**Kick-off: folding crop-spraying quadcopter, 10 litres**

Our dealers sell to farms of a few hectares, where fields are too wet or steep for a tractor. They ask for a battery-driven spraying quadcopter that one grower can open and fly, and that a dealer can repair with ordinary tools. We plan 300 a year.

**What it must do**
- Carry 10 L (10 kg) of spray and fly loaded for 0.17 h on one charge.
- Use the pack that the dealers already stock: 44.4 V, 16 Ah, 176 x 158 x 62 mm, 3.9 kg. Steady hover may draw 3,100 W.
- Reach a full thrust of at least 1.8 times its loaded weight, for gusts.
- Empty the tank in under 4 minutes through standard 110-015 fan tips, with the outermost tips at least 2.2 m apart.
- Stand with a full tank on a 15-degree slope.

**Transport**
- Packed, with battery and hand controller aboard, it fits a space 850 mm each way on a pickup.
- Packed and without liquid it weighs no more than 20 kg, for two people to lift.
- It opens and packs without tools.

**Surroundings**
- Fields from 0 to 40 °C, with rain, dust and drifting pesticide. Growers rinse it with a garden hose every evening.

**Money**
- Works cost below 1,800 US dollars, with one battery and a bought hand controller.

**Who makes it**
- We have a machine shop and an assembly room. Within a day's drive there are firms for casting, forging, composites, rubber and plastics moulding, springs, circuit boards, sheet metal, extrusion, 3D printing and wiring.

Please come back with a layout, the load cases, and a plain list of what is met and what isn't.

**Design reasoning**

**Lifting a full tank for ten minutes**

1. **Take-off weight.** I budget 11 kg for the airframe, 4 kg for the battery and 10 kg of liquid: 25 kg, or 245 N. The airframe may come out up to 2 kg heavier, so hover is sized for 4 x 66 = 264 N. The pack holds 44.4 x 16 = 710 Wh, and 3,100 W for 0.17 h takes 527 Wh, or 74%.

2. **Large, slow propellers.** Each is 738 mm across and hovers at 3,000 rpm with 2.2 N m. That is 4 x 2.2 x 314 = 2.76 kW at the shafts, which leaves 11% of the 3,100 W for losses, pump and electronics. The last two take about 90 W, so motors and controllers must reach 92% together; that isn't shown, and must be measured. A 600 mm propeller would need about 738/600 times as much, 3.4 kW, and fails.

3. **Direct drive.** Full thrust is 140 N a rotor at 4,400 rpm and 4.7 N m. An outrunner with a 100 x 10 mm stator gives 2.6 N m steadily and 5 N m at peak. At 120 rpm/V it would run 5,300 rpm unloaded. A reducer would add gears and seals in the spray for torque that we already have. A 6901 bearing guides the shaft, and a 6001 below it takes the 140 N.

**Getting 2.1 m of aircraft into 850 mm**

4. **Arms fold sideways, as a pinwheel.** Motors lie on a 1,400 mm diagonal, so the aircraft spans 2,138 mm over its discs. Folded downward, an arm reaches 395 + 55 = 450 mm below a hinge that is only 419 mm above the ground. Folded about upright pins, the arms wrap round the body, and one hinge design serves all four corners.

5. **Blades fold too.** A one-piece propeller, even turned along its arm, would reach about 560 mm from the centre, where 425 mm is allowed. Each blade therefore pivots on a 6 mm shoulder screw. At full speed it pulls 0.06 kg x 0.18 m x 461² = 2.3 kN, or 26 MPa over the 90 mm² of its eye. Notch, press fit and fatigue come on top, so the eye needs a spin test. The blades are glass-filled nylon.

6. **A hinge that locks itself.** Full thrust bends it with 140 N x 0.395 m = 55 N m. Two 7075 flanges meet face to face, with a 6 mm pin at one side and a lock at the other. A screwed collar could be forgotten. Here a ramp pushes a sprung 7 mm pin aside, which snaps 5.5 mm into its eye, and its knob stands off until it has done so. Disc springs brake the folding arm.

7. **Aluminium arm tubes, 30 x 1.5 mm.** The worst place is where the stub leaves the body: 140 N x 0.484 m = 68 N m on 912 mm³ gives 74 MPa. The key hole in the tube's top, 8 mm inside the socket, can triple that to about 225 MPa, near the 240 MPa yield of 6061-T6; its fatigue life must be worked out before release. Carbon would save about 50 g an arm, but costs more.

**Keeping the liquid under the lift**

8. **Tank below, battery between tank and body.** A tank on the deck would drip over the electronics and take the antennas' place. The tank's sloping sole puts the middle of 10 L on the aircraft's axis, 238 mm up. Its filler mouth lies just behind the body's edge, so it can be filled with the battery in. It hangs by two ledges on 12 mm rails, and foam pads under the battery tray hold it down.

9. **Skids.** Four 20 mm legs lean out by 20 degrees to skids 496 mm long and 523 mm apart. With the centre of mass about 310 mm up, it tips fore and aft at atan(244/310) = 38 degrees. The load of a hard landing has still to be worked out.

**Spraying wider than the motors**

10. **Two booms with a knee.** The motors are only 990 mm apart from side to side, so nozzles under them can't span 2.2 m. The booms carry the outermost tips 1,243 mm from the centre. In one piece, a boom would stand about 1.14 m high when packed; doubled at the knee, it stands 730 mm. The knee's axis is upright in flight, so the knuckle and two prongs carry the weight, and a leaf latch only stops it from folding.

11. **Drop stalks.** Twin nozzles under the two rear motors fill the middle. Eight tips at 2 bar give 8 x 0.48 = 3.8 L/min, from a 5 L/min diaphragm pump.

**Keeping rinse water from the electronics**

12. **A flat box of routed sheet.** Two 320 mm phenolic plates stand 38 mm apart, with tabbed walls set in sealant and a gasketed hatch. A moulded shell would need a large tool for 300 a year, and carbon sheet costs more. Two 3.4 mm breathers in the belly serve the barometer.

13. **Cables and hoses.** Hover takes 70 A and full thrust about 225 A. Two leads a pole share it, with a 125 A fuse in each plus lead. Four single-pole connectors isolate the aircraft; plus is 7 mm and minus 6 mm, so they can't be crossed. Arm leads run inside the tubes to an 80 A controller under each motor, which peaks at 56 A. Suction hose is 12 mm, the rest 8 mm.

**Making 300 a year**

- Body plates, walls and trays: routed laminate, no tooling; inside corners beside the tabs get reliefs.
- Brackets, cheeks, stalk plates and fans: laser-cut aluminium, kept flat.
- Hinge halves, mounts, hubs and knee blocks: milled, with pockets rounded for the cutter.
- Motor parts, pins, bushes and posts: turned, with bearing seats cut in one chucking where they must agree.
- Corner blocks and leg collars: sawn from hollow extrusions, then bored.
- Blades: injection moulded, 1,200 of each hand; the twisted section justifies two moulds. The eye is cored and its rim drafted.
- Tank: rotationally moulded HDPE with a 3 mm wall, as its mould is cheap; the sides taper.
- Gasket, filters, mats and pads: die-cut.
- Arms, legs, skids, booms and stalks: sawn aluminium tube, drilled in jigs.
- Lock springs: coiled from stainless wire. Distribution board: six layers of heavy copper, varnished.
- Bought: stators and magnet rings, bearings, controllers, pump, nozzles, battery, hand controller, fasteners.

**Putting it together, and getting back in**

1. Screw posts, stubs and leg sockets to the bottom plate.
2. Fit and plug up the electronics; add walls and top plate.
3. Add battery tray, legs, tank, pump and skids, then booms and cross brace.
4. Build each arm with its motor, pull the leads through, pin it on, and plug the leads in through the open hatch.
5. Close the hatch and run the motors from a bench supply, without blades.
6. Fit blades and battery.

The electronics come out through the hatch. A blade slides out once its shoulder screw is undone. The tank comes out downward, once the suction hose, the pump plate, the cross brace and the tank's rails and brackets are off. Each folded motor parks before the next hinge, so the arms open in turn.

**Check against the brief**

- 10 L: met; the tank holds 12.8 L to the brim.
- 0.17 h at 3,100 W: to be tested; worked at 74% of the pack.
- Thrust 1.8 times weight: to be tested; worked at 560/264 = 2.1.
- Tank empty in 4 minutes: to be tested; worked at 2.6.
- Tips 2.2 m apart: met, 2.49 m.
- 15-degree slope: met, about 38.
- 850 mm packed: met, about 735 x 680 x 730 mm.
- 20 kg packed: to be tested; the budget is 15.8 kg, and the pieces may add up to about 18 kg.
- No tools: met; arm locks, knee latches and blade holders work by hand.
- Repair with ordinary tools: to be tried; hex keys, spanners and pincers (for the suction hose's crimped clip) free arms, blades, tank and modules, but motor bearings are pressed in and the board's battery leads soldered.
- 0 to 40 °C: missed; the stalk plates shut the cooling grooves of two speed controllers.
- Rain, dust, pesticide and daily rinsing: to be tested; breathers and motor vents are open downward.
- 1,800 dollars: not costed; pieces and bought units have still to be priced. Aluminium tubes, phenolic sheet, one hinge for all corners and the rotationally moulded tank serve it.

Weak spots, with what must change before release where someone could be hurt:
- Peak motor torque has only 6% in hand, and must be measured on a hot motor.
- No sensor reports an open arm lock; the pilot must look at the knobs. An arm that folds in flight brings the aircraft down, and the pin also stands home while its arm is folded. The motors must therefore not start until each arm is straight and its pin is home. This need is missed, and the aircraft can't be released before it is met. It takes eight sealed switches, two at each hinge; their seats in the hinge halves, the way of their leads into the body and their inputs on the flight controller have still to be worked out, and the model has none of them.
- There is no stop button; motors are disarmed by radio. If the link is lost, the flight controller must land and stop them by itself; this has still to be set up, and proved before release.
- Nothing latches the booms at their roots; open or packed, they rest by weight and friction. Whether they stay down in a gusty descent must be worked out before release; if not, the roots need a latch. The hand controller only lies on the deck. A hook and loop strap, 25 x 1,200 mm, therefore comes with the aircraft. Before anyone lifts the packed aircraft, it must be closed by hand round both booms and the controller's tablet clamp, which stands between them; that takes about 900 mm. The model and its list of pieces leave this strap out.
- Boom tips lie outside the rotor discs, and the tips are unevenly spaced, so drift and spread need a field test.
- The stalk plates cover the cooling fins of two speed controllers and shut the grooves between them. One that overheats stops its rotor in flight, so the plates need slots under the fins. This need is missed, and the aircraft can't be released before it is met. The slots' size and places, clear of the stalk's socket and its screws, have still to be worked out, and proved by hovering with a full tank at 40 °C; the model has no slots.

design.py (build123d, millimetres) builds the pieces and their assembly, and ends with product, the parts list, where each made piece names the folder of its shop programs. Part 1 of 4:

FILE: design.py
"""Folding 10 litre crop-spraying quadcopter, packed: arms in a pinwheel, blades in their holders, booms up."""

import math
from collections import defaultdict
from functools import cache

from build123d import *


# Fasteners: pitch and clearance hole by thread
PITCH = {2.5: 0.45, 3: 0.5, 4: 0.7, 5: 0.8}
CLEAR = {3: 3.4, 4: 4.5, 5: 5.5}
WIDE_WASHER = (5.3, 15, 1.2)  # ISO 7093 M5
KEY_D, KEY_HOLE = 2.5, 2.6  # the small screws that key a tube in its socket, and their holes in the tube

DECK_Z, BODY, BODY_CORNER, PLATE_T, THIN_T, BODY_ROOM = 441, 320, 34, 3, 2, 38
FLOOR_Z = DECK_Z - PLATE_T - BODY_ROOM
BELLY_Z = FLOOR_Z - PLATE_T
ARM_Z = FLOOR_Z + BODY_ROOM / 2
HATCH, HATCH_GAP = 168, 1
WALL_AT, WALL_L, TAB_L, TAB_PITCH, TAB_PLAY = 156.5, 243, 24, 85, 0.3
POST_D, POST_THREAD = 6, 8
HATCH_SCREWS = [(i * 78, j * 26) for i in (-1, 1) for j in (-1, 1)] + [(0, -78), (0, 78)]  # the last two keep the gasket squeezed
HATCH_BLANKS = [(-47, 8), (-47, 34)]  # two small screws shut the holes for an accessory
SILL, SILL_T, SILL_LUG = (158, 180), 4, 4.5  # the frame under the hatch's seam: across its inside and its outside
GASKET, GASKET_T, GASKET_DEPTH, GASKET_PLAY = (163, 175), 3, 2, 0.3  # it lies in the sill's groove and is squeezed by a third
SILL_POSTS = [(i * x, j * y) for x, y in ((54, 75), (75, 54)) for i in (-1, 1) for j in (-1, 1)]
DECK_POSTS = [(i * x, j * y) for x, y in ((45, 135), (125, 29)) for i in (-1, 1) for j in (-1, 1)] + [(-105, 0), (105, 0)]
CORNER_FROM, CORNER_L, CORNER_PITCH, CORNER_SPAN, NOSE_L, NOSE_KEY = 150.5, 47, 20, 40, 18.5, 8
CORNER_EAR, CORNER_WEB, CORNER_BORE, STUB_GRIP = 7, (7, 11.5), 28, 50  # four tapped ears on webs round the tube
NOSE_END, COVER = CORNER_FROM + CORNER_L + NOSE_L, (52, BODY_ROOM - TAB_PLAY, 1)
ANTENNA_POSTS = [(i * 16, j * 24) for i in (-1, 1) for j in (-1, 1)]
ANTENNA_POST_L, ANTENNA_PLATE, ANTENNA_D = 58, (42, 58), 30
MAST_AT, MAST_D, MAST_L, FOOT_D, FOOT_T, FOOT_STEM, FOOT_H, FOOT_SPAN, FOOT_BORE = (60, 44), 5, 152, 24, 5, 10, 44, 17, 24
FOOT_KNUCKLE, FOOT_SLEEVE, FOOT_PIVOT_Z, FOOT_SCALLOP = (13, 16), (12, 34), 10, (13.5, 12)  # diameter and height; the scallops' distance and diameter
GPS_D, GPS_H = 50, 13
GPS_LEAD_AT, LAMP_LEAD_AT, LEAD_HOLE = (8, 118), (-33, -97), 10  # each hole passes its leads' plugs, and a split grommet shuts it
LAMP_X, LAMP_SIZE = -12, (28, 28, 9)
PUMP_LEAD_AT, PUMP_LEAD_HOLE = (40, 104), 14
BREATHERS = [(s * 55, -58) for s in (-1, 1)]  # in the belly, sheltered by the battery: they let outside pressure to the barometer and damp out
INLET_X, INLET_SLOT, INLET_PITCH, MAIN_LEAD_D = 27, (42, 16), 8, 6  # where the four battery leads pass the front wall
WHIPS_AT, WHIP_THREAD, WHIP_L, WHIP_SPLAY = [(-148, 100), (148, 100)], 6, 85, 25  # the radio's antennas hang under the belly
BOARD_AT, BOARD, BOARD_T, BOARD_POST_L = (0, -40), (84, 66), 2.4, 6
BOARD_HOLES = [(s * x, y) for x, y in ((36, -27), (24, 27)) for s in (-1, 1)]
ARM_PLUGS_Y, INLET_PADS, SMALL_PLUG_AT = (2, 22), [(x, -24) for x in (-15.5, -8.5, 8.5, 15.5)], (9, 26)  # sockets and pads on the board
ARM_PLUG, SMALL_PLUG, SOCKET_H, SIGNAL_PLUG = (15.8, 11.7, 22), (10.2, 5.2, 7), 10.1, (7, 4, 7)  # XT60, XT30 and signal plugs
PLUG_GRIP, BULLET_D = 0.04, 4  # how tight a signal plug sits in its socket; the phase wires' bullets
MODULES = {  # where each lies under the hatch, its size, and the keyed sockets in its top
    "Flight controller": ((0, 19), (64, 42, 20), {"front": (-26, -15), "lamp": (-13, -15), "right": (26, -15), "supply": (-26, 0), "spray": (26, 0),
                                                  "left": (-26, 15), "radio": (-13, 15), "mast": (0, 15), "patch": (13, 15), "rear": (26, 15)}),
    "Radio": ((0, 59), (68, 34, 21), {"data": (-13, -6), "left": (-26, 0), "right": (26, 0)}),
    "Power module": ((-54, 20), (34, 51, 13), {"controller": (0, -1), "spray": (0, 7)}),
    "Spray module": ((54, 20), (30, 40, 12), {"supply": (6, 7), "command": (0, -8), "pump": (6, 15), "meter": (-6, 15)})}
POTTED_AT = (0, -16)  # the power module's two battery leads are potted into its top and end in an XT30 plug
COAX_PORTS = [("Radio", "left"), ("Radio", "right")]  # these sockets are MMCX, 50 ohm
COAX_BODY, COAX_NOSE = (3.5, 7), (2.4, 2.7)  # an MMCX plug: diameter and length

TUBE_D, TUBE_WALL, HINGE_AT, ARM_L = 30, 1.5, 305, 395
FOLD_MOST = 135
ARMS = {"front": (225, 130), "right": (315, 131), "rear": (45, 135), "left": (135, 130)}  # the stub's bearing, the fold as packed
SOCKET_D, SOCKET_FLOOR, SOCKET_BORE, WIRE_BORE, SOCKET_STEP = 35, 6, 30.2, 24, (35.8, 8)
ARM_LEADS = [(5.5, 2.5, 4.2), (5.5, -2.5, 4.2), (1, 0, 2)]  # plus, minus and signal in the tube: across, up and diameter
FIXED_L, MOVING_L, FLANGE_T, FLANGE_H, FLANGE_FREE = 48, 45, 7, 36, 33
RIB_TOP, RIB_W, RIB_BLEND, SLIT_W, SLIT_L = 25.5, 15, 6.5, 2, 32
PINCH_AT, PINCH_FROM_END, PINCH_SEAT_D, PINCH_SEAT = 21.3, (5.5, 15.5), 6, 1.5
KEY_FROM_END = 20
PIVOT, KNUCKLE_R, KNUCKLE_ROOM, KNUCKLE_FLAT, HEEL_L, RIB_SETBACK = 27, 6.5, 7.2, 2.5, 6, 10
PIN_D, PIN_PLAY, PIN_HEAD_D, PIN_KEY, PIN_THREAD, PIN_SHOULDER, PIN_TAIL = 6, 0.05, 8, (4, 4), 5, 2.4, 11.5  # shoulder and tail reach this far under the fork
DISC, DISC_CONE = (6.2, 12.5, 0.7), 0.075  # DIN 2093 A 12.5, pressed down from 0.3; two nested pairs give 1300 N, which brakes the fold with 2 N m
BUSH_D, BUSH_PRESS, BUSH_L, BUSH_COLLAR_D, BUSH_COLLAR_T, FORK_GAP, FORK_PLAY = 8, 0.04, 8, 11, 0.9, 20, 0.3
KNUCKLE_Z = (BUSH_COLLAR_T - FORK_GAP / 2, FORK_GAP / 2 - BUSH_COLLAR_T - FORK_PLAY)
JAW_T, JAW_SLOT, TONGUE_L, TONGUE_H, TONGUE_FROM, TONGUE_R = 15, 10.4, 17.5, 10, 20.5, 3.5
LOCK_AT, LOCK_D, LOCK_PLAY, LOCK_EYE, LOCK_IN, LOCK_STROKE = (-6.5, -26.5), 7, 0.08, 7.1, 5.5, 6  # a sprung pin snaps this far into the tongue's eye
RAMP_FROM, RAMP, LOCK_NOSE = 10.6, 30, 1.7  # the tongue's ramp and the pin's nose push the pin down as the arm comes home
LOCK_BOLT_L, LOCK_GUIDE_D, LOCK_STEM_D, LOCK_THREAD, KNOB_D, KNOB_H = 14, 5, 4, 3, 16, 6
SLEEVE_D, SLEEVE_OUT_D, SLEEVE_IN, SLEEVE_FLOOR, SLEEVE_REAMED = 9, 11, 12.5, 1.5, 16
LOCK_SPRING, LOCK_SPRING_WIRE, LOCK_SPRING_L = (6.5, 18), 0.6, 13  # outside diameter and free length; its length when locked: 5 N, and 10 N pulled
SLEEVE_OUT = LOCK_BOLT_L + LOCK_SPRING_L + SLEEVE_FLOOR - LOCK_IN - (FLANGE_H - TONGUE_H) / 2
MOUNT_X, MOUNT_W, MOUNT_H, MOUNT_SOCKET_L, MOUNT_BORE_L = (-58, 28), 40, 38, 42, 44
MOUNT_POCKET, MOUNT_WALL, MOUNT_DECK, MOUNT_CORNER, MOUNT_WIRE_BORE = (-51.5, 20), 2.5, 4, 6.5, 22
MOUNT_END = MOUNT_X[0] - MOUNT_SOCKET_L
ESC_HOLES, ESC_H, ESC_THREAD = [(x, y) for x in (-53.5, 23.5) for y in (-16, 16)], 16, 10
STUB_L = HINGE_AT - SOCKET_FLOOR - NOSE_END + STUB_GRIP
ARM_TUBE_L = ARM_L + MOUNT_END + MOUNT_BORE_L - SOCKET_FLOOR

# Motors: outrunners with a 100 x 10 stator; heights are from the foot of the base
BASE_D, BASE_RIM_H, BASE_WALL, BASE_FLOOR, BASE_BREAK = 106, 15, 2, 2.5, 1.2
STATOR_D, STATOR_BORE, STATOR_Z, STATOR_H, STATOR_SEAT_D, CARRIER_BORE = 100, 72, 21, 10, 75, 68
BASE_BOSS, BASE_HUB, BASE_LIP_D = (44, 13), (29, 32), 21  # diameter and height
MOTOR_PCD, MOTOR_THREAD, VENT_R, VENT_D, VENTS = 36, 9, 44, 11, 8
BEARING_BORE, TOP_BEARING, LOW_BEARING = 12, (24, 6), (28, 8)  # 6901 and 6001, both 2RS C3; the lower one carries the thrust
BEARING_PRESS, BEARING_LOW, BEARING_TOP, BEARING_RELIEF_D = 0.02, 0.1, 30, 24.4  # N7 seats stay tight to 80 C, and retaining compound holds beyond
FAN_R, FAN_T, FAN_VANES, FAN_VANE_W, FAN_HUB_D, FILTER_T = 37.5, 4, 8, 3, 22, 5
SPACER_D, SPACER_BORE, SPACER_L = 15, 12.1, BEARING_TOP - BEARING_LOW - TOP_BEARING[1] - LOW_BEARING[1]  # between the inner rings
BELL_D, BELL_Z, BELL_SKIRT, BELL_RIM, BELL_H, BELL_FLAT_D, BELL_CROWN = 110, 16, 20, 1.5, 29, 42, 0.6
MAGNET_D, MAGNET_BORE, MAGNET_Z, MAGNET_H, BELL_ROOF = 107, 101, 4, 12, 23
SHAFT_NECK_D, SHAFT_PRESS, SHAFT_HEAD_D, SHAFT_HEAD_H, SHAFT_SHORT, SHAFT_THREAD = 15, 0.05, 18, 2, 0.6, 10
HUB_D, HUB_T, HUB_PCD, BEAM_W, BEAM_Z, HUB_POST_D, HUB_POST_H, HUB_BLEND = 40, 5, 30, 14, (4, 8), 10, 18, 4.5
HUB_RECESS, HUB_THREAD = (SHAFT_HEAD_D + 0.04, SHAFT_HEAD_H + 0.2), 7.5  # centres on the shaft's head
SHOULDER_D, SHOULDER_L, SHOULDER_TAIL = 6, 16, 9.5  # ISO 7379 shoulder screws carry the blades
BLADE_SPAN, BAR_T, BAR_SLOT, BAR_SLOT_AT = 90, 4, (24, 6), 22

# Blades. A pair lifts 66 N with 2.2 N m at 3000 rpm, and 140 N with 4.7 N m at 4400 rpm; in damp nylon they would first flutter at 6800 rpm.
ROOT_D, ROOT_T, ROOT_BORE, BLADE_WASHER_T = 26, 6.8, 6.2, 1.6
ROOT_PAD = (18, 18)  # the flat that runs from the root into the blade: its length and width
ROOT_CORE, ROOT_WEB = (7.8, 11.2), 4  # the root is cored out between these radii
ROOT_BUSH_D, ROOT_BUSH_PRESS, ROOT_BUSH_BORE = 10, 0.08, 6.1  # spreads the pull of 2.3 kN at full speed
BLADE_ROWS = [  # station, leading edge, trailing edge, pitch angle, thickness, and thickness at the edges
    (4, 12, -12, 0, 4.5, 2.8), (20, 14, -17, 6, 4.5, 2.7), (36, 18, -28, 14, 4.5, 1.7), (56, 21, -36, 19, 4.5, 1), (86, 22, -37, 19, 4.5, 0.9),
    (130, 22, -33, 16, 4.5, 0.9), (190, 20, -28, 13, 4.2, 0.9), (250, 18, -22, 10.5, 3.6, 0.9), (295, 15, -17, 9, 2.8, 0.9), (324, 11, -13, 8, 2, 0.9)]
BLADE_SAG = 16  # the tip lies this much under the root at rest
BLADE_CONE = 2  # the blade leaves its root at this rising angle, along the line of its pull and lift
BLADE_SWING = (214, 233)  # from folded until the trailing or the leading edge meets the hub
BLADE_TOE = 5  # how far the folded blades close in on each other
HOLDER_T, HOLDER_SLIT, HOLDER_DROP, HOLDER_AT = 15, 2, 10, {"front": 268, "right": 288, "rear": 262, "left": 272}

# Landing gear: places on a leg are measured down its axis from the belly
LEG_TOP, LEG_LEAN, LEG_D, LEG_WALL = (123, 65), 20, 20, 1.5
LEG_FLANGE_D, LEG_FLANGE_T, LEG_SLEEVE_D, LEG_SOCKET_L, LEG_BOLT = 40, 13, 24, 34, 21
LEG_SCREWS, LEG_THREAD = [(0, -13), (0, 13), (-13, 0)], 7
SKID_D, SKID_WALL, SKID_L, SKID_FOAM_D, SKID_FOAM_L, SKID_FOAM_FROM, SKID_FOAM_BORE = 18, 1.5, 496, 32, 112, 132, 17
TEE_W, TEE_BARREL_D, TEE_L, TEE_SHOULDER, TEE_H, TEE_FLOOR = 25, 23, 44, 16, 48, 14
LEG_DROP = (BELLY_Z - SKID_FOAM_D / 2) / math.cos(math.radians(LEG_LEAN))
LEG_L = LEG_DROP - LEG_FLANGE_T - TEE_FLOOR
GLUE_PLAY, LEAD_IN = 0.2, 0.5
COLLAR_L, COLLAR_W, COLLAR_OUT, COLLAR_EAR, COLLAR_EAR_W, COLLAR_PINCH = 24, 26, 24, 20.5, 13, 16
COLLAR_HOLES, COLLAR_THREAD = [(17.5, -6.5), (17.5, 6.5)], 9
COLLAR_CORE, COLLAR_KEY_AT, COLLAR_KEY_D = 19, 12.5, 5.2  # its hole as extruded; the seat of the screw that keys it on the leg
TANK_COLLAR, LOW_COLLAR = 168, 296
SHEET_T, BRACE_W = 3, 14

# Tank, tray and battery
TANK_Z, TANK_WALL, TANK_CORNER, TANK_EDGE, TANK_DRAFT = (164, 275, 324), 3, 22, 10, 2  # bottom, widest line, top
TANK_PLAN = [(148, -159), (148, 120), (60, 250)]
TANK_SOLE = [(128, -157), (128, 10), (55, 60)]
LEDGE_X, LEDGE_Z, LEDGE_L, RAIL_D, RAIL_X, RAIL_THREAD = 132, 262, 116, 12, 139.5, 11
BEADS_Y, BEAD_L, BEAD_R, BEAD_DEPTH = (-55, 90), 180, 20, 5  # they stiffen the top
FILLER_Y, FILLER_D, OUTLET_Y, OUTLET_D = 192, 64, -118, 22
COCK_Z, COCK_D, COCK_BORE, BOWL_D, BOWL_Z = -13, 12, 7, 38, (-46, -40)  # the outlet's cock, and the thread of its strainer bowl
BATTERY, MAT = (176, 158, 62), (20, 140, 1)
TRAY_Z, TRAY, TRAY_POST_D, BUMPER = 327, (202, 182), 8, (7.7, 10, 62)  # a rubber sleeve on each post keeps the metal off the pack
TRAY_POSTS = [(i * 93.5, j * 33) for i in (-1, 1) for j in (-1, 1)] + [(i * 34, (BATTERY[1] + BUMPER[1]) / 2) for i in (-1, 1)]  # four guide the battery and two stop it
TRAY_POST_L, RAIL_L = BELLY_Z - TRAY_Z - SHEET_T, 2 * (LEG_TOP[1] - COLLAR_W / 2 - SHEET_T)
STRAP_X, STRAP_W, STRAP_T, MAT_X = 68, 25, 1.2, 76  # each strap runs lengthwise, 450 round battery and tray, with its buckle in front
PAD, PAD_CORNER, PAD_Y = (104, 30, 4), 3, 17
UNIT_THREAD, FUSES_Z, FUSE = 10.5, (376, 350), (60, 22, 18)
PUMP, PUMP_HOLES, METER_X, MANIFOLD_X, PUMP_PLATE_H = (123, 76, 52), [(x, z) for x in (-40, 40) for z in (-16, 16)], -130, 115, 48

# Spray booms and drop stalks
BOOM_D, BOOM_WALL, BOOM_L, BOOM_OUTER_L, BOOM_PIVOT = 18, 1, 578, 412, (38, 6)
BOOM_MOST, BOOMS = 11, {"left": (-1, 11), "right": (1, 9.5)}  # the side, and how far past upright it leans
BLOCK_W, BLOCK_L, ROOT_FLOOR, KNEE_FLOOR, BLOCK_KEY = 24, 48, 14, 16, 12
STOP_D, STOP_ALONG = 8, 17
BOOM_BUSH, KNEE_BUSH = (8, 6, 20, 1), (6, 4, 9, 0.8)  # flanged nylon bushes: diameter and length of spigot and flange
KNEE_R, KNEE_T, KNEE_BLEND, KNEE_ROOM, PRONG, PRONG_H = 5.5, 10, 2.2, 7.8, 5, 10
KNEE_GAP_BACK, REBATE = KNEE_ROOM + 1.5, (PRONG + 0.3, PRONG + 0.3, PRONG_H + 0.3)
KNEE_GAP = (-KNEE_T / 2 - KNEE_BUSH[3], KNEE_T / 2 + KNEE_BUSH[3] + FORK_PLAY)
KNEE_MOUTH, KNEE_MOUTH_AT = (12, 5), (0, 2)  # the round hollow in the end of each knee block
LATCH, LATCH_W, LATCH_T, LATCH_TAB, LATCH_FLARE, LATCH_R = (-16, 15), 16, 0.4, 5, 35, 1.6  # a leaf behind the prongs: from and to, along the boom
LATCH_SCREWS, CATCH_AT, CATCH, CATCH_OUT, LATCH_EYE = [(-11, -4), (-11, 4)], 10, (4, 8), 1.6, 4.2  # it snaps over a pin in the other block
BOOM_BOLT_HOLE, KNEE_BOLT_HOLE, KNEE_HEAD_HOLE, STALK_SINK_D = 5.1, 4.1, 7.1, 6.8
NOZZLES_AT, NOZZLE_OFF, NOZZLE_BRANCH, NOZZLE_REACH = (460, 171), 23, 33, 64
STALK_Y, STALK_L, STALK_FLANGE_D, STALK_FLANGE_T, STALK_SLEEVE_D, STALK_SOCKET_L, STALK_SPAN = -16, 155, 36, 5, 23, 28, 29
TWIN_SPREAD, TWIN_L, NOZZLE_THREAD, NOZZLE_GRIP = 28, 26, 20, 5
FITTING_THREAD, FITTING_GRIP, CLIP_BOLT_AT, CLIP_W = 10, 6, 16, 10
HOSE_D, HOSE_BARB, SUCTION_D, SUCTION_BARB = 8, 6.5, 12, 10.5
ARM_TIES, BOOM_TIES = [100, 250], [210, 400]  # where the hoses are tied

CONTROLLER_AT, CONTROLLER_TURN, CONTROLLER_TILT, CONTROLLER_H = (75, -134), 4, 9, 50
HOLDER_AWAY, CONTROLLER_AWAY = 750, 330  # how far they are taken off before flight

UP, DOWN = (0, 0, 1), (0, 0, -1)
ON = (Align.CENTER, Align.CENTER, Align.MIN)
UNDER = (Align.CENTER, Align.CENTER, Align.MAX)


def turned(point, degrees):
    c, s = math.cos(math.radians(degrees)), math.sin(math.radians(degrees))
    return (point[0] * c - point[1] * s, point[0] * s + point[1] * c)


def ring_of(diameter, count, start=45):
    return [turned((diameter / 2, 0), start + k * 360 / count) for k in range(count)]


def shifted(points, by):
    return [(x + by[0], y + by[1]) for x, y in points]


def facing(at, way):
    """A place whose z axis points the given way."""
    return Location(Plane(at, z_dir=way))


def sink(diameter, depth):
    """A flat-bottomed hole down from each current location."""
    Cylinder(diameter / 2, depth, align=UNDER, mode=Mode.SUBTRACT)


def tube_seat(diameter, depth):
    """A blind bore with a lead-in, down from each current location."""
    sink(diameter, depth)
    Cone(diameter / 2 - LEAD_IN, diameter / 2 + LEAD_IN, 2 * LEAD_IN, align=UNDER, mode=Mode.SUBTRACT)


def pilot_depth(thread, depth):
    return depth + 3 * PITCH[thread]


def tap(thread, depth):
    """A blind thread down from each current location, with its deeper tapping hole."""
    sink(thread, depth)
    sink(round(thread - PITCH[thread], 1), pilot_depth(thread, depth))


def outline(points, radius=0):
    with BuildSketch(mode=Mode.PRIVATE) as sketch:
        Polygon(*points, align=None)
        if radius:
            fillet(sketch.vertices(), radius)
    return sketch.sketch


def lathe(profile):
    """A solid of revolution about z from (radius, height) corners."""
    with BuildPart(mode=Mode.PRIVATE) as part:
        revolve(Plane.XZ * outline(profile), Axis.Z)
    return part.part


CORNER_HOLES = [(k * CORNER_PITCH, j * CORNER_SPAN / 2) for k in (-1, 0, 1) for j in (-1, 1)]
CORNER_BOLTS = [turned(p, bearing) for bearing, _ in ARMS.values() for p in shifted(CORNER_HOLES, (CORNER_FROM + CORNER_L / 2, 0))]
BOARD_POSTS = shifted(BOARD_HOLES, BOARD_AT)
FOOT_SCREWS = shifted([turned((s * FOOT_SPAN / 2, 0), -45) for s in (-1, 1)], MAST_AT)
LEG_PLATE_SCREWS = [(i * (LEG_TOP[0] + x), j * LEG_TOP[1] + y) for i in (-1, 1) for j in (-1, 1) for x, y in LEG_SCREWS]


# ---------------------------------------------------------------- body


def body_plate_sketch():
    """The outline that both plates share, with the slots for the walls' tabs."""
    with BuildSketch() as sketch:
        Rectangle(BODY, BODY)
        chamfer(sketch.vertices(), BODY_CORNER)
        fillet(sketch.vertices(), 3)
        with PolarLocations(WALL_AT, 4), GridLocations(0, TAB_PITCH, 1, 3):
            SlotCenterToCenter(TAB_L + TAB_PLAY, THIN_T + TAB_PLAY, rotation=90, mode=Mode.SUBTRACT)
        with Locations(*CORNER_BOLTS, *DECK_POSTS, *SILL_POSTS):
            Circle(CLEAR[3] / 2, mode=Mode.SUBTRACT)
    return sketch.sketch


def hatch_sketch(across):
    with BuildSketch(mode=Mode.PRIVATE) as sketch:
        RegularPolygon(across / 2, 8, major_radius=False, rotation=22.5)
        fillet(sketch.vertices(), 3)
    return sketch.sketch


def band_sketch(inside, outside):
    """A band that follows the hatch's seam."""
    with BuildSketch(mode=Mode.PRIVATE) as sketch:
        add(hatch_sketch(outside))
        add(hatch_sketch(inside), mode=Mode.SUBTRACT)
    return sketch.sketch


def make_top_plate():
    with BuildPart() as plate:
        extrude(body_plate_sketch(), PLATE_T)
        extrude(hatch_sketch(HATCH + 2 * HATCH_GAP), PLATE_T, mode=Mode.SUBTRACT)
        with Locations(GPS_LEAD_AT, LAMP_LEAD_AT):
            Hole(LEAD_HOLE / 2)
    return plate.part


def make_bottom_plate():
    with BuildPart() as plate:
        extrude(body_plate_sketch(), PLATE_T)
        with Locations(*BOARD_POSTS, *BREATHERS):
            Hole(CLEAR[3] / 2)
        with Locations(*LEG_PLATE_SCREWS, *TRAY_POSTS):
            Hole(CLEAR[4] / 2)
        with Locations(PUMP_LEAD_AT):
            Hole(PUMP_LEAD_HOLE / 2)
        with Locations(*WHIPS_AT):
            Hole((WHIP_THREAD + 0.4) / 2)
    return plate.part


def make_hatch():
    with BuildPart() as hatch:
        extrude(hatch_sketch(HATCH), PLATE_T)
        with Locations(*HATCH_SCREWS, *ANTENNA_POSTS, *FOOT_SCREWS):
            Hole(CLEAR[3] / 2)
        with Locations(*HATCH_BLANKS):
            Hole(KEY_D / 2)
    return hatch.part


def sill_blank():
    """The sill as it is cut from plate, with lugs for the posts outside and for the hatch's screws inside."""
    with BuildPart(mode=Mode.PRIVATE) as blank:
        with BuildSketch():
            add(band_sketch(*SILL))
            with Locations(*SILL_POSTS, *HATCH_SCREWS):
                Circle(SILL_LUG)
            with Locations(*SILL_POSTS):
                Circle(CLEAR[3] / 2, mode=Mode.SUBTRACT)
        extrude(amount=SILL_T)
    return blank.part


def make_hatch_sill():
    """Bonded under the top plate; the hatch is screwed down on it, and the gasket shuts the seam from below."""
    with BuildPart() as sill:
        add(sill_blank())
        extrude(Pos(0, 0, SILL_T) * band_sketch(GASKET[0] - 2 * GASKET_PLAY, GASKET[1] + 2 * GASKET_PLAY), GASKET_DEPTH, dir=DOWN, mode=Mode.SUBTRACT)
        with Locations(*HATCH_SCREWS):
            Hole(3 / 2)
    return sill.part


def make_hatch_gasket():
    with BuildPart() as gasket:
        extrude(band_sketch(*GASKET), GASKET_T, dir=UP)
    return gasket.part


def make_side_wall():
    high = BODY_ROOM - TAB_PLAY
    with BuildPart() as wall:
        with BuildSketch():
            Rectangle(WALL_L, high)
            with GridLocations(TAB_PITCH, 0, 3, 1):
                Rectangle(TAB_L, high + 2 * PLATE_T - TAB_PLAY)
                with GridLocations(TAB_L + 2.2, high, 2, 2):
                    Circle(1.1, mode=Mode.SUBTRACT)  # reliefs beside the tabs
        extrude(amount=THIN_T)
    return wall.part


def make_front_wall():
    with BuildPart() as wall:
        add(make_side_wall())
        with BuildSketch(), Locations((INLET_X, 0)):
            SlotOverall(*INLET_SLOT)
        extrude(amount=THIN_T, mode=Mode.SUBTRACT)
    return wall.part


def make_antenna_plate():
    with BuildPart() as plate:
        with BuildSketch():
            RectangleRounded(*ANTENNA_PLATE, 4)
        extrude(amount=THIN_T)
        with Locations(*ANTENNA_POSTS):
            Hole(CLEAR[3] / 2)
    return plate.part


def post(diameter, length, thread, depth):
    """A round spacer, tapped at both ends."""
    with BuildPart() as spacer:
        Cylinder(diameter / 2, length, align=ON)
        chamfer(spacer.edges().filter_by(GeomType.CIRCLE), 0.3)
        with Locations(Pos(0, 0, length), Rot(180, 0, 0)):
            tap(thread, depth)
    return spacer.part


def make_frame_post():
    return post(POST_D, BODY_ROOM, 3, POST_THREAD)


def make_sill_post():
    return post(POST_D, BODY_ROOM - SILL_T, 3, POST_THREAD)


def make_antenna_post():
    return post(POST_D, ANTENNA_POST_L, 3, POST_THREAD)


def make_tray_post():
    return post(TRAY_POST_D, TRAY_POST_L, 4, COLLAR_THREAD)


def make_boom_stop():
    return post(STOP_D, COLLAR_W, 4, COLLAR_THREAD)


def make_tank_rail():
    return post(RAIL_D, RAIL_L, 5, RAIL_THREAD)


def corner_blank():
    """A length of the corner block's hollow extrusion; the tube's axis is the x axis, and x = 0 the middle of the ears."""
    (low, high), top = CORNER_WEB, BODY_ROOM / 2
    with BuildPart(mode=Mode.PRIVATE) as blank:
        with BuildSketch(Plane.YZ.offset(-CORNER_L / 2)) as section:
            Circle(SOCKET_D / 2)
            with GridLocations(0, low + high, 1, 2):
                Rectangle(CORNER_SPAN + CORNER_EAR, high - low)
            with GridLocations(CORNER_SPAN, low + top, 2, 2):
                Rectangle(CORNER_EAR, top - low)
            fillet([v for v in section.vertices() if low - 0.1 < abs(v.Y) < high + 0.1 and abs(v.X) < CORNER_SPAN / 2], 1)
            Circle(CORNER_BORE / 2, mode=Mode.SUBTRACT)
        extrude(amount=CORNER_L + NOSE_L)
    return blank.part


NOSE_KEYS = [Rot(turn, 0, 0) * Pos(CORNER_L / 2 + NOSE_L - NOSE_KEY, 0, SOCKET_D / 2) for turn in (0, -90)]
CORNER_TAPS = [facing((x, y, side * BODY_ROOM / 2), (0, 0, side)) for side in (1, -1) for x, y in CORNER_HOLES]


def make_corner_block():
    """Screwed between the plates. The stub is bonded in against a shoulder, and two key screws set the hinge and the motor upright."""
    with BuildPart() as block:
        add(corner_blank())
        with BuildSketch(Plane.YZ.offset(CORNER_L / 2)):
            Rectangle(2 * CORNER_SPAN, 2 * BODY_ROOM)
            Circle(SOCKET_D / 2, mode=Mode.SUBTRACT)
        extrude(amount=NOSE_L, mode=Mode.SUBTRACT)
        with Locations(facing((CORNER_L / 2 + NOSE_L, 0, 0), (1, 0, 0))):
            tube_seat(SOCKET_BORE, STUB_GRIP)
        with Locations(*CORNER_TAPS):
            tap(3, POST_THREAD)
        with Locations(*NOSE_KEYS):
            sink(KEY_D, SOCKET_D / 2)
    return block.part


def make_corner_cover():
    """Slips over the block's nose and shuts the corner between two walls."""
    with BuildPart() as cover:
        Box(*COVER, align=ON)
        Hole((SOCKET_D + GLUE_PLAY) / 2)
    return cover.part


FOOT_PROFILE = [(FOOT_D / 2, 0), (FOOT_D / 2, FOOT_T), (FOOT_KNUCKLE[0] / 2, FOOT_T), (FOOT_KNUCKLE[0] / 2, FOOT_KNUCKLE[1]), (FOOT_SLEEVE[0] / 2, FOOT_KNUCKLE[1]),
                (FOOT_SLEEVE[0] / 2, FOOT_SLEEVE[1]), (FOOT_STEM / 2, FOOT_H - 1), (FOOT_STEM / 2 - 1, FOOT_H)]
FOOT_PIVOT = Rot(0, 0, -45) * facing((0, -FOOT_KNUCKLE[0] / 2, FOOT_PIVOT_Z), (0, -1, 0))


def make_mast_foot():
    with BuildPart() as foot:
        add(lathe([(0, 0), *FOOT_PROFILE, (0, FOOT_H)]))
        with Locations((0, 0, FOOT_H)):
            sink(MAST_D + GLUE_PLAY, FOOT_BORE)
        with GridLocations(FOOT_SPAN, 0, 2, 1):
            Hole(3 / 2)
        with Locations(*ring_of(2 * FOOT_SCALLOP[0], 4)):
            Hole(FOOT_SCALLOP[1] / 2)
        with Locations(FOOT_PIVOT):
            tap(KEY_D, 5)
    return foot.part


# ---------------------------------------------------------------- tubes


def key_places(diameter, keyed, beside=()):
    return [Rot(0, 0, turn) * facing((diameter / 2, 0, z), (1, 0, 0)) for turn, heights in ((0, keyed), (-90, beside)) for z in heights]


def tube(diameter, wall, length, keyed=(), bolted=(), beside=()):
    """A tube up z. keyed and beside: holes through the wall on +x and on -y; bolted: holes right through along y."""
    with BuildPart() as part:
        with BuildSketch():
            Circle(diameter / 2)
            Circle(diameter / 2 - wall, mode=Mode.SUBTRACT)
        extrude(amount=length)
        for place in key_places(diameter, keyed, beside):
            with Locations(place):
                sink(KEY_HOLE, diameter / 2)
        for z in bolted:
            with Locations(facing((0, diameter / 2, z), (0, 1, 0))):
                sink(CLEAR[3], diameter)
    return part.part


TUBES = {  # diameter, wall, length, key holes, bolt holes
    "stub": (TUBE_D, TUBE_WALL, STUB_L, [STUB_GRIP - NOSE_KEY, STUB_L + SOCKET_FLOOR - FIXED_L + KEY_FROM_END], [], [STUB_GRIP - NOSE_KEY]),
    "arm": (TUBE_D, TUBE_WALL, ARM_TUBE_L, [MOVING_L - KEY_FROM_END - SOCKET_FLOOR, ARM_TUBE_L - MOUNT_BORE_L + KEY_FROM_END], []),
    "leg": (LEG_D, LEG_WALL, LEG_L, [LEG_FLANGE_T + LEG_L - down for down in (TANK_COLLAR, LOW_COLLAR)], [LEG_BOLT, LEG_L - LEG_BOLT]),
    "skid": (SKID_D, SKID_WALL, SKID_L, [], [SKID_L / 2 - LEG_TOP[1], SKID_L / 2 + LEG_TOP[1]]),
    "inner boom": (BOOM_D, BOOM_WALL, BOOM_L - ROOT_FLOOR - KNEE_FLOOR, [BLOCK_L - BLOCK_KEY - ROOT_FLOOR, BOOM_L - ROOT_FLOOR - BLOCK_L + BLOCK_KEY], []),
    "outer boom": (BOOM_D, BOOM_WALL, BOOM_OUTER_L, [BOOM_OUTER_L + KNEE_FLOOR - BLOCK_L + BLOCK_KEY], []),
    "stalk": (BOOM_D, BOOM_WALL, STALK_L, [STALK_L + STALK_FLANGE_T - STALK_SOCKET_L + BLOCK_KEY], []),
    "foam": (SKID_FOAM_D, (SKID_FOAM_D - SKID_FOAM_BORE) / 2, SKID_FOAM_L, [], []),
    "mast": (MAST_D, 1, MAST_L, [], []),
}


def make_stub_tube():
    return tube(*TUBES["stub"])


def make_arm_tube():
    return tube(*TUBES["arm"])


def make_leg():
    return tube(*TUBES["leg"])


def make_skid():
    return tube(*TUBES["skid"])


def make_inner_boom_tube():
    return tube(*TUBES["inner boom"])


def make_outer_boom_tube():
    return tube(*TUBES["outer boom"])


def make_stalk_tube():
    return tube(*TUBES["stalk"])


def make_skid_sleeve():
    return tube(*TUBES["foam"])


def make_mast():
    return tube(*TUBES["mast"])


# ---------------------------------------------------------------- arm hinge and motor mount


def socket_sketch(rib_angle=0, diameter=SOCKET_D):
    """A tube socket with the rib that carries its pinch screws."""
    with BuildSketch() as sketch:
        Circle(diameter / 2)
        Rectangle(RIB_TOP, RIB_W, align=(Align.MIN, Align.CENTER))
        fillet([v for v in sketch.vertices() if abs(v.Y) > 1 and v.X < RIB_TOP - 1], RIB_BLEND)
    return sketch.sketch.rotate(Axis.Z, rib_angle)


def socket_cuts(mouth, depth, side=1):
    """Bore, slit and pinch screw holes of a socket; mouth has z out of the bore and x toward the rib, the heads lie on that side of y."""
    with Locations(mouth):
        tube_seat(SOCKET_BORE, depth)
    with BuildSketch(Plane(mouth * Pos(RIB_TOP, 0, 0) * Rot(0, 90, 0))) as slit:
        SlotOverall(2 * SLIT_L, SLIT_W)
    extrude(slit.sketch, -(RIB_TOP - TUBE_D / 2 + 1), mode=Mode.SUBTRACT)
    with Locations(*pinch_places(mouth, side)):
        Cylinder(PINCH_SEAT_D / 2, 2 * PINCH_SEAT, align=ON, mode=Mode.SUBTRACT)
    with Locations(*[place * Pos(0, 0, PINCH_SEAT) for place in pinch_places(mouth, side)]):
        sink(CLEAR[3], RIB_W / 2)
        sink(3, RIB_W)


def knuckle_sketch(side, heel=None):
    """A hinge knuckle about the origin, growing from the flange that lies on that side of x."""
    flat_end = 2 * math.degrees(math.atan(KNUCKLE_FLAT / KNUCKLE_R)) - 90
    tip = heel or (-FLANGE_T, KNUCKLE_R)
    tip_end = math.degrees(math.atan2(tip[1], tip[0]) - math.acos(KNUCKLE_R / math.hypot(*tip)))
    arc = [turned((KNUCKLE_R, 0), a) for a in (flat_end, 0, tip_end)]
    back = [tip, (-FLANGE_T, KNUCKLE_R / 2)] if heel else [tip]
    with BuildSketch() as sketch:
        with BuildLine():
            ThreePointArc(*arc)
            Polyline(arc[2], *back, (-FLANGE_T, -KNUCKLE_ROOM), (0, -KNUCKLE_ROOM), (0, -KNUCKLE_R), (KNUCKLE_FLAT, -KNUCKLE_R), arc[0])
        make_face()
    return sketch.sketch if side < 0 else sketch.sketch.mirror(Plane.YZ)


def flange_sketch():
    with BuildSketch() as sketch:
        with Locations((-FLANGE_FREE, 0)):
            Rectangle(FLANGE_FREE + PIVOT - KNUCKLE_ROOM, FLANGE_H, align=(Align.MIN, Align.CENTER))
        fillet(sketch.vertices().group_by(Axis.X)[0], 3)
    return sketch.sketch


RAMP_SLOPE = math.tan(math.radians(RAMP))
FIXED_MOUTH = Location(Plane((-FIXED_L, 0, 0), x_dir=(0, 1, 0), z_dir=(-1, 0, 0)))
MOVING_MOUTH = Location(Plane((MOVING_L, 0, 0), x_dir=(0, 1, 0), z_dir=(1, 0, 0)))
MOUNT_MOUTH = Location(Plane((MOUNT_END, 0, 0), x_dir=(0, 0, -1), z_dir=(-1, 0, 0)))


def pinch_places(mouth, side=1):
    return [mouth * Pos(PINCH_AT, side * (RIB_W / 2 - PINCH_SEAT), -back) * Rot(-90 * side, 0, 0) for back in PINCH_FROM_END]


def make_fixed_hinge():
    """The half on the stub: the flange's face is x = 0, the tube's axis the x axis."""
    with BuildPart() as hinge:
        extrude(Plane.YZ * flange_sketch(), FLANGE_T, dir=(-1, 0, 0))
        extrude(Plane.YZ.offset(-FLANGE_T) * socket_sketch(), FIXED_L - FLANGE_T, dir=(-1, 0, 0))
        with BuildSketch(Plane.YZ.offset(-FLANGE_T)) as jaw:  # the jaw that takes the other half's tongue
            half = [(0, SOCKET_D / 2), (-SOCKET_D / 3, FLANGE_H / 2), (-FLANGE_FREE, FLANGE_H / 2)]
            Polygon(*half, *[(y, -z) for y, z in half[::-1]], align=None)
            fillet(jaw.vertices().group_by(Axis.X)[0], 3)
        extrude(amount=FLANGE_T - JAW_T)
        heel = turned((HEEL_L, -KNUCKLE_ROOM), FOLD_MOST)  # ends the fold
        extrude(Pos(0, PIVOT, KNUCKLE_Z[0]) * knuckle_sketch(-1, heel), KNUCKLE_Z[1] - KNUCKLE_Z[0], dir=UP)
        with BuildSketch(Plane.YZ), Locations((0.3 - TONGUE_FROM, 0)):
            RectangleRounded(FLANGE_FREE, JAW_SLOT, TONGUE_R - 0.3, align=(Align.MAX, Align.CENTER))
        extrude(amount=-JAW_T, mode=Mode.SUBTRACT)
        socket_cuts(FIXED_MOUTH, FIXED_L - SOCKET_FLOOR, -1)
        with Locations(facing((0, 0, 0), (1, 0, 0))):
            tube_seat(WIRE_BORE, FLANGE_T)
        with Locations((0, PIVOT)):
            Hole(BUSH_D / 2)
        with Locations((*LOCK_AT, 0)):
            sink(SLEEVE_D, FLANGE_H)
        with Locations((KEY_FROM_END - FIXED_L, 0, SOCKET_D / 2)):
            sink(KEY_D, SOCKET_D / 2)
    return hinge.part


def make_moving_hinge():
    """The half on the arm, in the same coordinates when the arm is straight."""
    with BuildPart() as hinge:
        extrude(Plane.YZ * flange_sketch(), FLANGE_T, dir=(1, 0, 0))
        extrude(Plane.YZ.offset(FLANGE_T) * socket_sketch(), MOVING_L - FLANGE_T, dir=(1, 0, 0))
        extrude(Plane.YZ.offset(FLANGE_T) * socket_sketch(0, SOCKET_STEP[0]), SOCKET_STEP[1], dir=(1, 0, 0))
        with Locations((0, PIVOT - KNUCKLE_ROOM, 0)):  # room for the other half's heel
            Box(RIB_SETBACK, PIVOT, FORK_GAP, align=(Align.MIN, Align.MIN, Align.CENTER), mode=Mode.SUBTRACT)
        for side in (-1, 1):
            extrude(Pos(0, PIVOT, side * FORK_GAP / 2) * knuckle_sketch(1), (FLANGE_H - FORK_GAP) / 2, dir=(0, 0, side))
        with BuildSketch(Plane.YZ), Locations((-TONGUE_FROM, 0)):
            RectangleRounded(FLANGE_FREE - TONGUE_FROM - 0.5, TONGUE_H, TONGUE_R, align=(Align.MAX, Align.CENTER))
        extrude(amount=-TONGUE_L)
        ramp = [(-RAMP_FROM, -TONGUE_H / 2), (-TONGUE_L, (TONGUE_L - RAMP_FROM) * RAMP_SLOPE - TONGUE_H / 2), (-TONGUE_L, -TONGUE_H / 2)]
        extrude(Plane.XZ * outline(ramp), FLANGE_FREE, dir=(0, -1, 0), mode=Mode.SUBTRACT)
        socket_cuts(MOVING_MOUTH, MOVING_L - SOCKET_FLOOR)
        with Locations(facing((0, 0, 0), (-1, 0, 0))):
            tube_seat(WIRE_BORE, FLANGE_T)
        with Locations((0, PIVOT)):
            Hole(PIN_D / 2)
        with Locations((0, PIVOT, FLANGE_H / 2)):
            sink(PIN_HEAD_D, FLANGE_H / 2)
        with Locations(LOCK_AT):
            Hole(LOCK_EYE / 2)
        with Locations((MOVING_L - KEY_FROM_END, 0, SOCKET_D / 2)):
            sink(KEY_D, SOCKET_D / 2)
    return hinge.part


BUSH_SEAT = (BUSH_D + BUSH_PRESS) / 2
BUSH_PROFILE = [(BUSH_SEAT - 0.4, -BUSH_L), (BUSH_SEAT, 0.4 - BUSH_L), (BUSH_SEAT, 0), (BUSH_COLLAR_D / 2, 0), (BUSH_COLLAR_D / 2, BUSH_COLLAR_T - 0.4),
                (BUSH_COLLAR_D / 2 - 0.4, BUSH_COLLAR_T)]


def make_hinge_bush():
    return lathe([(PIN_D / 2, BUSH_COLLAR_T), (PIN_D / 2, -BUSH_L), *BUSH_PROFILE])


PIN_R, PIN_HEAD_R, PIN_L = (PIN_D - PIN_PLAY) / 2, (PIN_HEAD_D - PIN_PLAY) / 2, FLANGE_H + PIN_TAIL
PIN_HEAD_L, PIN_SHANK_L, PIN_RELIEF = (FLANGE_H - FORK_GAP) / 2 + FORK_PLAY, FLANGE_H + PIN_SHOULDER, (3.9, 1.3)
PIN_PROFILE = [(PIN_THREAD / 2 - 0.5, -PIN_L), (PIN_THREAD / 2, 0.5 - PIN_L), (PIN_THREAD / 2, -PIN_SHANK_L), (PIN_R, 0.5 - PIN_SHANK_L),
               (PIN_R, -PIN_HEAD_L), (PIN_HEAD_R, -PIN_HEAD_L), (PIN_HEAD_R, 0)]


def relief(diameter, length, z):
    """The groove at a thread's shoulder, down from z."""
    with BuildSketch(Plane.XY.offset(z)) as groove:
        Circle(2 * diameter)
        Circle(diameter / 2, mode=Mode.SUBTRACT)
    extrude(groove.sketch, -length, mode=Mode.SUBTRACT)


def make_hinge_pin():
    """Its head, whose top is z = 0, runs in the upper cheek and bears on the upper bush; nut and disc springs draw the lower cheek against the lower bush."""
    with BuildPart() as pin:
        add(lathe([(0, -PIN_L), *PIN_PROFILE, (0, 0)]))
        relief(*PIN_RELIEF, -PIN_SHANK_L)
        add(hex_socket(*PIN_KEY), mode=Mode.SUBTRACT)
        sink(PIN_KEY[0], PIN_KEY[1] + 1.5)
    return pin.part


SLEEVE_SEAT = (SLEEVE_D + BUSH_PRESS) / 2
SLEEVE_PROFILE = [(SLEEVE_SEAT - 0.4, SLEEVE_IN), (SLEEVE_SEAT, SLEEVE_IN - 0.4), (SLEEVE_SEAT, 0), (SLEEVE_OUT_D / 2, 0), (SLEEVE_OUT_D / 2, -SLEEVE_OUT)]


def make_lock_sleeve():
    """Pressed up into the jaw as far as its shoulder, z = 0; it guides the lock pin and seats the spring."""
    with BuildPart() as sleeve:
        add(lathe([(0, SLEEVE_IN), *SLEEVE_PROFILE, (0, -SLEEVE_OUT)]))
        with Locations((0, 0, SLEEVE_IN)):
            sink(LOCK_D, SLEEVE_REAMED)
            sink(LOCK_D - 0.2, SLEEVE_IN + SLEEVE_OUT - SLEEVE_FLOOR)
        Hole((LOCK_STEM_D + 0.2) / 2)
    return sleeve.part


LOCK_R, LOCK_SEAT, LOCK_RELIEF = (LOCK_D - LOCK_PLAY) / 2, SLEEVE_FLOOR + LOCK_SPRING_L, (2.3, 1.3)
LOCK_TOP = LOCK_SEAT + LOCK_BOLT_L
LOCK_PROFILE = [(LOCK_THREAD / 2 - 0.3, -KNOB_H), (LOCK_THREAD / 2, 0.3 - KNOB_H), (LOCK_THREAD / 2, 0), (LOCK_STEM_D / 2, 0), (LOCK_STEM_D / 2, SLEEVE_FLOOR + LOCK_STROKE),
                (LOCK_GUIDE_D / 2, SLEEVE_FLOOR + LOCK_STROKE), (LOCK_GUIDE_D / 2, LOCK_SEAT), (LOCK_R, LOCK_SEAT)]
LOCK_TIP = [(LOCK_R - LOCK_NOSE / RAMP_SLOPE, LOCK_TOP), (LOCK_R, LOCK_TOP - LOCK_NOSE)]


def make_lock_pin():
    """Captive: its knob, screwed up to z = 0, stops it when it is in, and its step when it is pulled. The knob stands off the sleeve until the arm is locked."""
    with BuildPart() as pin:
        add(lathe([(0, -KNOB_H), *LOCK_PROFILE, *LOCK_TIP[::-1], (0, LOCK_TOP)]))
        relief(*LOCK_RELIEF, 0)
    return pin.part


def make_lock_knob():
    """Knurled, and screwed on with thread lock."""
    with BuildPart() as knob:
        Cylinder(KNOB_D / 2, KNOB_H, align=UNDER)
        chamfer(knob.edges().filter_by(GeomType.CIRCLE), 0.5)
        Hole(LOCK_THREAD / 2)
    return knob.part


def make_lock_spring():
    return tube(LOCK_SPRING[0], LOCK_SPRING_WIRE, LOCK_SPRING_L)


def make_motor_mount():
    """Clamps on the arm's end; the motor's axis is z, the tube's axis x."""
    with BuildPart() as mount:
        with BuildSketch() as plan:
            with Locations((MOUNT_X[0], 0)):
                Rectangle(MOUNT_X[1] - MOUNT_X[0], MOUNT_W, align=(Align.MIN, Align.CENTER))
            fillet(plan.vertices().group_by(Axis.X)[-1], 5)
        extrude(amount=MOUNT_H / 2, both=True)
        extrude(Plane.YZ.offset(MOUNT_X[0]) * socket_sketch(-90), MOUNT_SOCKET_L, dir=(-1, 0, 0))
        with BuildSketch(Plane.XY.offset(-MOUNT_H / 2)), Locations((sum(MOUNT_POCKET) / 2, 0)):
            RectangleRounded(MOUNT_POCKET[1] - MOUNT_POCKET[0], MOUNT_W - 2 * MOUNT_WALL, MOUNT_CORNER)
        extrude(amount=MOUNT_H - MOUNT_DECK, mode=Mode.SUBTRACT)
        socket_cuts(MOUNT_MOUTH, MOUNT_BORE_L)
        with Locations(MOUNT_MOUTH):
            sink(MOUNT_WIRE_BORE, MOUNT_POCKET[0] - MOUNT_END + 1)
        Hole(BASE_LIP_D / 2)
        with Locations(*ring_of(MOTOR_PCD, 4)):
            Hole(CLEAR[4] / 2)
        with Locations((-VENT_R, 0)):  # for the phase wires
            Hole(VENT_D / 2)
        with Locations(*[facing((x, y, -MOUNT_H / 2), DOWN) for x, y in ESC_HOLES]):
            tap(3, ESC_THREAD)
        with Locations((MOUNT_END + KEY_FROM_END, 0, SOCKET_D / 2)):
            sink(KEY_D, SOCKET_D / 2)
    return mount.part


# ---------------------------------------------------------------- motor and propeller


AIR_INLETS = [turned(((BASE_BOSS[0] + CARRIER_BORE) / 4, 0), side + turn) for side in (90, 270) for turn in (-30, 0, 30)]  # on both sides of the mount
LOW_SEAT, TOP_SEAT = ((bearing[0] - BEARING_PRESS) / 2 for bearing in (LOW_BEARING, TOP_BEARING))
LOW_SHOULDER, TOP_MOUTH = BEARING_LOW + LOW_BEARING[1], BEARING_TOP - TOP_BEARING[1]

BEARING_SEAT = [(LOW_SEAT + 0.4, 0), (LOW_SEAT, 0.4), (LOW_SEAT, LOW_SHOULDER), (BEARING_RELIEF_D / 2, LOW_SHOULDER), (BEARING_RELIEF_D / 2, TOP_MOUTH - 0.8),
                (TOP_SEAT, TOP_MOUTH), (TOP_SEAT, BEARING_TOP), (BASE_LIP_D / 2, BEARING_TOP)]  # each ring has a shoulder above it, and the mount's deck shuts the bore from below


def make_motor_base():
    rim, top = BASE_D / 2, STATOR_Z + STATOR_H
    with BuildPart() as base:
        add(lathe([(rim - BASE_BREAK, 0), (rim, BASE_BREAK), (rim, BASE_RIM_H), (rim - BASE_WALL, BASE_RIM_H), (rim - BASE_WALL, BASE_FLOOR),
                   (STATOR_SEAT_D / 2, BASE_FLOOR), (STATOR_SEAT_D / 2, STATOR_Z), (STATOR_BORE / 2 - 0.03, STATOR_Z), (STATOR_BORE / 2 - 0.03, top), (CARRIER_BORE / 2, top),
                   (CARRIER_BORE / 2, BASE_FLOOR), (BASE_BOSS[0] / 2, BASE_FLOOR), (BASE_BOSS[0] / 2, BASE_BOSS[1]), (BASE_HUB[0] / 2, BASE_BOSS[1]), (BASE_HUB[0] / 2, BASE_HUB[1]),
                   (BASE_LIP_D / 2, BASE_HUB[1]), *BEARING_SEAT[::-1]]))
        with PolarLocations(VENT_R, VENTS):  # the cooling air leaves here, and the phase wires pass
            Hole(VENT_D / 2)
        with Locations(*AIR_INLETS):
            Hole(VENT_D / 2)
        with Locations(*[facing((x, y, 0), DOWN) for x, y in ring_of(MOTOR_PCD, 4)]):
            tap(4, MOTOR_THREAD)
    return base.part


def make_air_filter():
    """Open-cell foam over the base's air inlets."""
    return make_ring(BASE_BOSS[0], CARRIER_BORE, FILTER_T)


def make_motor_fan():
    """Bonded under the bell's roof; it draws air up through the filter and throws it down through the windings."""
    with BuildPart() as fan:
        with BuildSketch() as star:
            Circle(FAN_HUB_D / 2)
            with PolarLocations(FAN_R / 2, FAN_VANES):
                SlotOverall(FAN_R, FAN_VANE_W)
            fillet([v for v in star.vertices() if abs(math.hypot(v.X, v.Y) - FAN_HUB_D / 2) < 0.01], 1.5)
            Circle((SHAFT_NECK_D + 0.3) / 2, mode=Mode.SUBTRACT)
        extrude(amount=FAN_T)
    return fan.part


def make_bearing_spacer():
    return tube(SPACER_D, (SPACER_D - SPACER_BORE) / 2, SPACER_L)


BELL_INSIDE = [(MAGNET_D / 2 + 0.03, 0), (MAGNET_D / 2 + 0.03, MAGNET_Z + MAGNET_H), (52, MAGNET_Z + MAGNET_H), (52, BELL_SKIRT - 0.5), (38, BELL_ROOF), (SHAFT_NECK_D / 2, BELL_ROOF)]


def make_motor_bell():
    rim = BELL_D / 2
    with BuildPart() as bell:
        with BuildSketch(Plane.XZ):
            with BuildLine():
                Polyline((rim - BELL_RIM, BELL_SKIRT + BELL_RIM), (rim, BELL_SKIRT), (rim, 0), *BELL_INSIDE, (SHAFT_NECK_D / 2, BELL_H), (BELL_FLAT_D / 2, BELL_H))
                SagittaArc((BELL_FLAT_D / 2, BELL_H), (rim - BELL_RIM, BELL_SKIRT + BELL_RIM), BELL_CROWN)
            make_face()
        revolve(axis=Axis.Z)
        with Locations(*ring_of(HUB_PCD, 4)):
            Hole(3 / 2)
    return bell.part


SHAFT_TOP = BELL_Z + BELL_H
SHAFT_PROFILE = [(BEARING_BORE / 2 - 0.5, SHAFT_SHORT), (BEARING_BORE / 2, SHAFT_SHORT + 0.5), (BEARING_BORE / 2, BEARING_TOP), (SHAFT_NECK_D / 2 - 0.3, BEARING_TOP),
                 ((SHAFT_NECK_D + SHAFT_PRESS) / 2, BEARING_TOP + 1), ((SHAFT_NECK_D + SHAFT_PRESS) / 2, SHAFT_TOP), (SHAFT_HEAD_D / 2 - 0.02, SHAFT_TOP),
                 (SHAFT_HEAD_D / 2 - 0.02, SHAFT_TOP + SHAFT_HEAD_H - 0.3), (SHAFT_HEAD_D / 2 - 0.32, SHAFT_TOP + SHAFT_HEAD_H)]


def make_motor_shaft():
    with BuildPart() as shaft:
        add(lathe([(0, SHAFT_SHORT), *SHAFT_PROFILE, (0, SHAFT_TOP + SHAFT_HEAD_H)]))
        with Locations(facing((0, 0, SHAFT_SHORT), DOWN)):
            tap(5, SHAFT_THREAD)
    return shaft.part


def make_propeller_hub():
    with BuildPart() as hub:
        Cylinder(HUB_D / 2, HUB_T, align=ON)
        with BuildSketch(Plane.XY.offset(BEAM_Z[0])) as web:
            Circle(HUB_D / 2)
            SlotCenterToCenter(BLADE_SPAN, BEAM_W)
            fillet([v for v in web.vertices() if abs(v.X) < HUB_D / 2 and abs(v.Y) > 1], HUB_BLEND)
        extrude(amount=HUB_T - BEAM_Z[0])
        with BuildSketch(Plane.XY.offset(HUB_T)):
            SlotCenterToCenter(BLADE_SPAN, BEAM_W)
        extrude(amount=BEAM_Z[1] - HUB_T)
        Cylinder(HUB_POST_D / 2, HUB_POST_H, align=ON)
        with Locations(Rot(180, 0, 0)):
            sink(*HUB_RECESS)
        with Locations((0, 0, HUB_POST_H)):
            tap(4, HUB_THREAD)
        with Locations(*ring_of(HUB_PCD, 4)):
            Hole(CLEAR[3] / 2)
        with GridLocations(BLADE_SPAN, 0, 2, 1):
            Hole(SHOULDER_D / 2)
    return hub.part


def make_clamp_bar():
    with BuildPart() as bar:
        with BuildSketch():
            SlotCenterToCenter(BLADE_SPAN, BEAM_W)
            with GridLocations(2 * BAR_SLOT_AT, 0, 2, 1):
                SlotOverall(*BAR_SLOT, mode=Mode.SUBTRACT)
            with GridLocations(BLADE_SPAN, 0, 2, 1):
                Circle(ROOT_BORE / 2, mode=Mode.SUBTRACT)
            Circle(4.3 / 2, mode=Mode.SUBTRACT)
        extrude(amount=BAR_T)
    return bar.part


def camber(row, y):
    """The height of a blade's mean line at y."""
    x, nose, tail, pitch, *_ = row
    along, out = (nose - y) / (nose - tail), x / BLADE_ROWS[-1][0]
    spine = x * (1 - out) * math.tan(math.radians(BLADE_CONE)) - BLADE_SAG * out ** 2
    return spine + y * math.tan(math.radians(pitch)) + pitch * along * (1 - along) * (nose - tail) / 110


def airfoil(row, hand):
    x, nose, tail, _, thick, edge = row
    alongs = [0, 0.04, 0.12, 0.25, 0.4, 0.55, 0.7, 0.85, 1]
    half = [edge / 2 + (thick - edge) * 1.65 * a ** 0.55 * (1 - a) ** 1.5 for a in alongs]  # thickest at a quarter of the chord
    ys = [nose + (tail - nose) * a for a in alongs]
    upper, lower = ([Vector(x, hand * y, camber(row, y) + side * h) for y, h in zip(ys, half)] for side in (1, -1))
    return Wire([Edge.make_spline(upper, parameters=alongs), Edge.make_line(upper[-1], lower[-1]), Edge.make_spline(lower, parameters=alongs), Edge.make_line(lower[0], upper[0])])


def blade(hand):
    """A blade along x from its pivot; hand 1 turns anticlockwise seen from above."""
    root, half = ROOT_D / 2, ROOT_T / 2
    with BuildPart() as part:
        add(Solid.make_loft([airfoil(row, hand) for row in BLADE_ROWS]))
        with BuildSketch(), Locations((ROOT_PAD[0] / 2, 0)):
            SlotCenterToCenter(*ROOT_PAD)
        extrude(amount=half, taper=3)
        Hole(root - 1)
        upper = [(0, half), (ROOT_CORE[0], half), (ROOT_CORE[0] + 0.1, ROOT_WEB / 2), (ROOT_CORE[1] - 0.1, ROOT_WEB / 2), (ROOT_CORE[1], half), (root - 0.4, half)]
        with BuildSketch(Plane.XZ.rotated((0, 0, 180))):  # the root's rim is crowned for draft
            with BuildLine():
                Polyline(*[(r, -z) for r, z in upper[::-1]], *upper)
                ThreePointArc((root - 0.4, half), (root, 0), (root - 0.4, -half))
            make_face()
        revolve(axis=Axis.Z)
        Hole(ROOT_BUSH_D / 2)
    return part.part


def make_blade_ccw():
    return blade(1)


def make_blade_cw():
    return blade(-1)


ROOT_BUSH_SEAT = (ROOT_BUSH_D + ROOT_BUSH_PRESS) / 2
ROOT_BUSH_PROFILE = [(ROOT_BUSH_SEAT - 0.4, 0), (ROOT_BUSH_SEAT, 0.6), (ROOT_BUSH_SEAT, ROOT_T)]


def make_root_bush():
    return lathe([(ROOT_BUSH_BORE / 2, ROOT_T), (ROOT_BUSH_BORE / 2, 0), *ROOT_BUSH_PROFILE])


BLADE_Z = MOUNT_H / 2 + SHAFT_TOP + BEAM_Z[1] + BLADE_WASHER_T + ROOT_T / 2


def make_blade_holder():
    """Foam that clips on the arm tube from the side; the blades slip through a slit into its window."""
    with BuildPart() as holder:
        with BuildSketch():
            add(outline([(-38, -30), (22, -30), (48, 5), (54, 56), (44, 80), (-44, 80), (-54, 52), (-30, 38), (-24, 12), (-4, 12), (-4, -12), (-42, -12)], 5))
            Circle(TUBE_D / 2 - 0.5, mode=Mode.SUBTRACT)
            with Locations((0, BLADE_Z - HOLDER_DROP)):
                RectangleRounded(84, 11, 3, mode=Mode.SUBTRACT)
                Rectangle(60, HOLDER_SLIT, align=(Align.MAX, Align.CENTER), mode=Mode.SUBTRACT)
        extrude(amount=HOLDER_T)
    return holder.part


# ---------------------------------------------------------------- landing gear

LEG_SEAT = Rot(0, LEG_LEAN, 0)  # the belly, seen from a leg


def sleeve_profile(sleeve, flange, end, shoulder, top):
    """The outside of a flanged tube socket, from its mouth up."""
    return [(sleeve / 2 - 0.5, end), (sleeve / 2, end + 0.5), (sleeve / 2, shoulder), (flange / 2, shoulder), (flange / 2, top)]
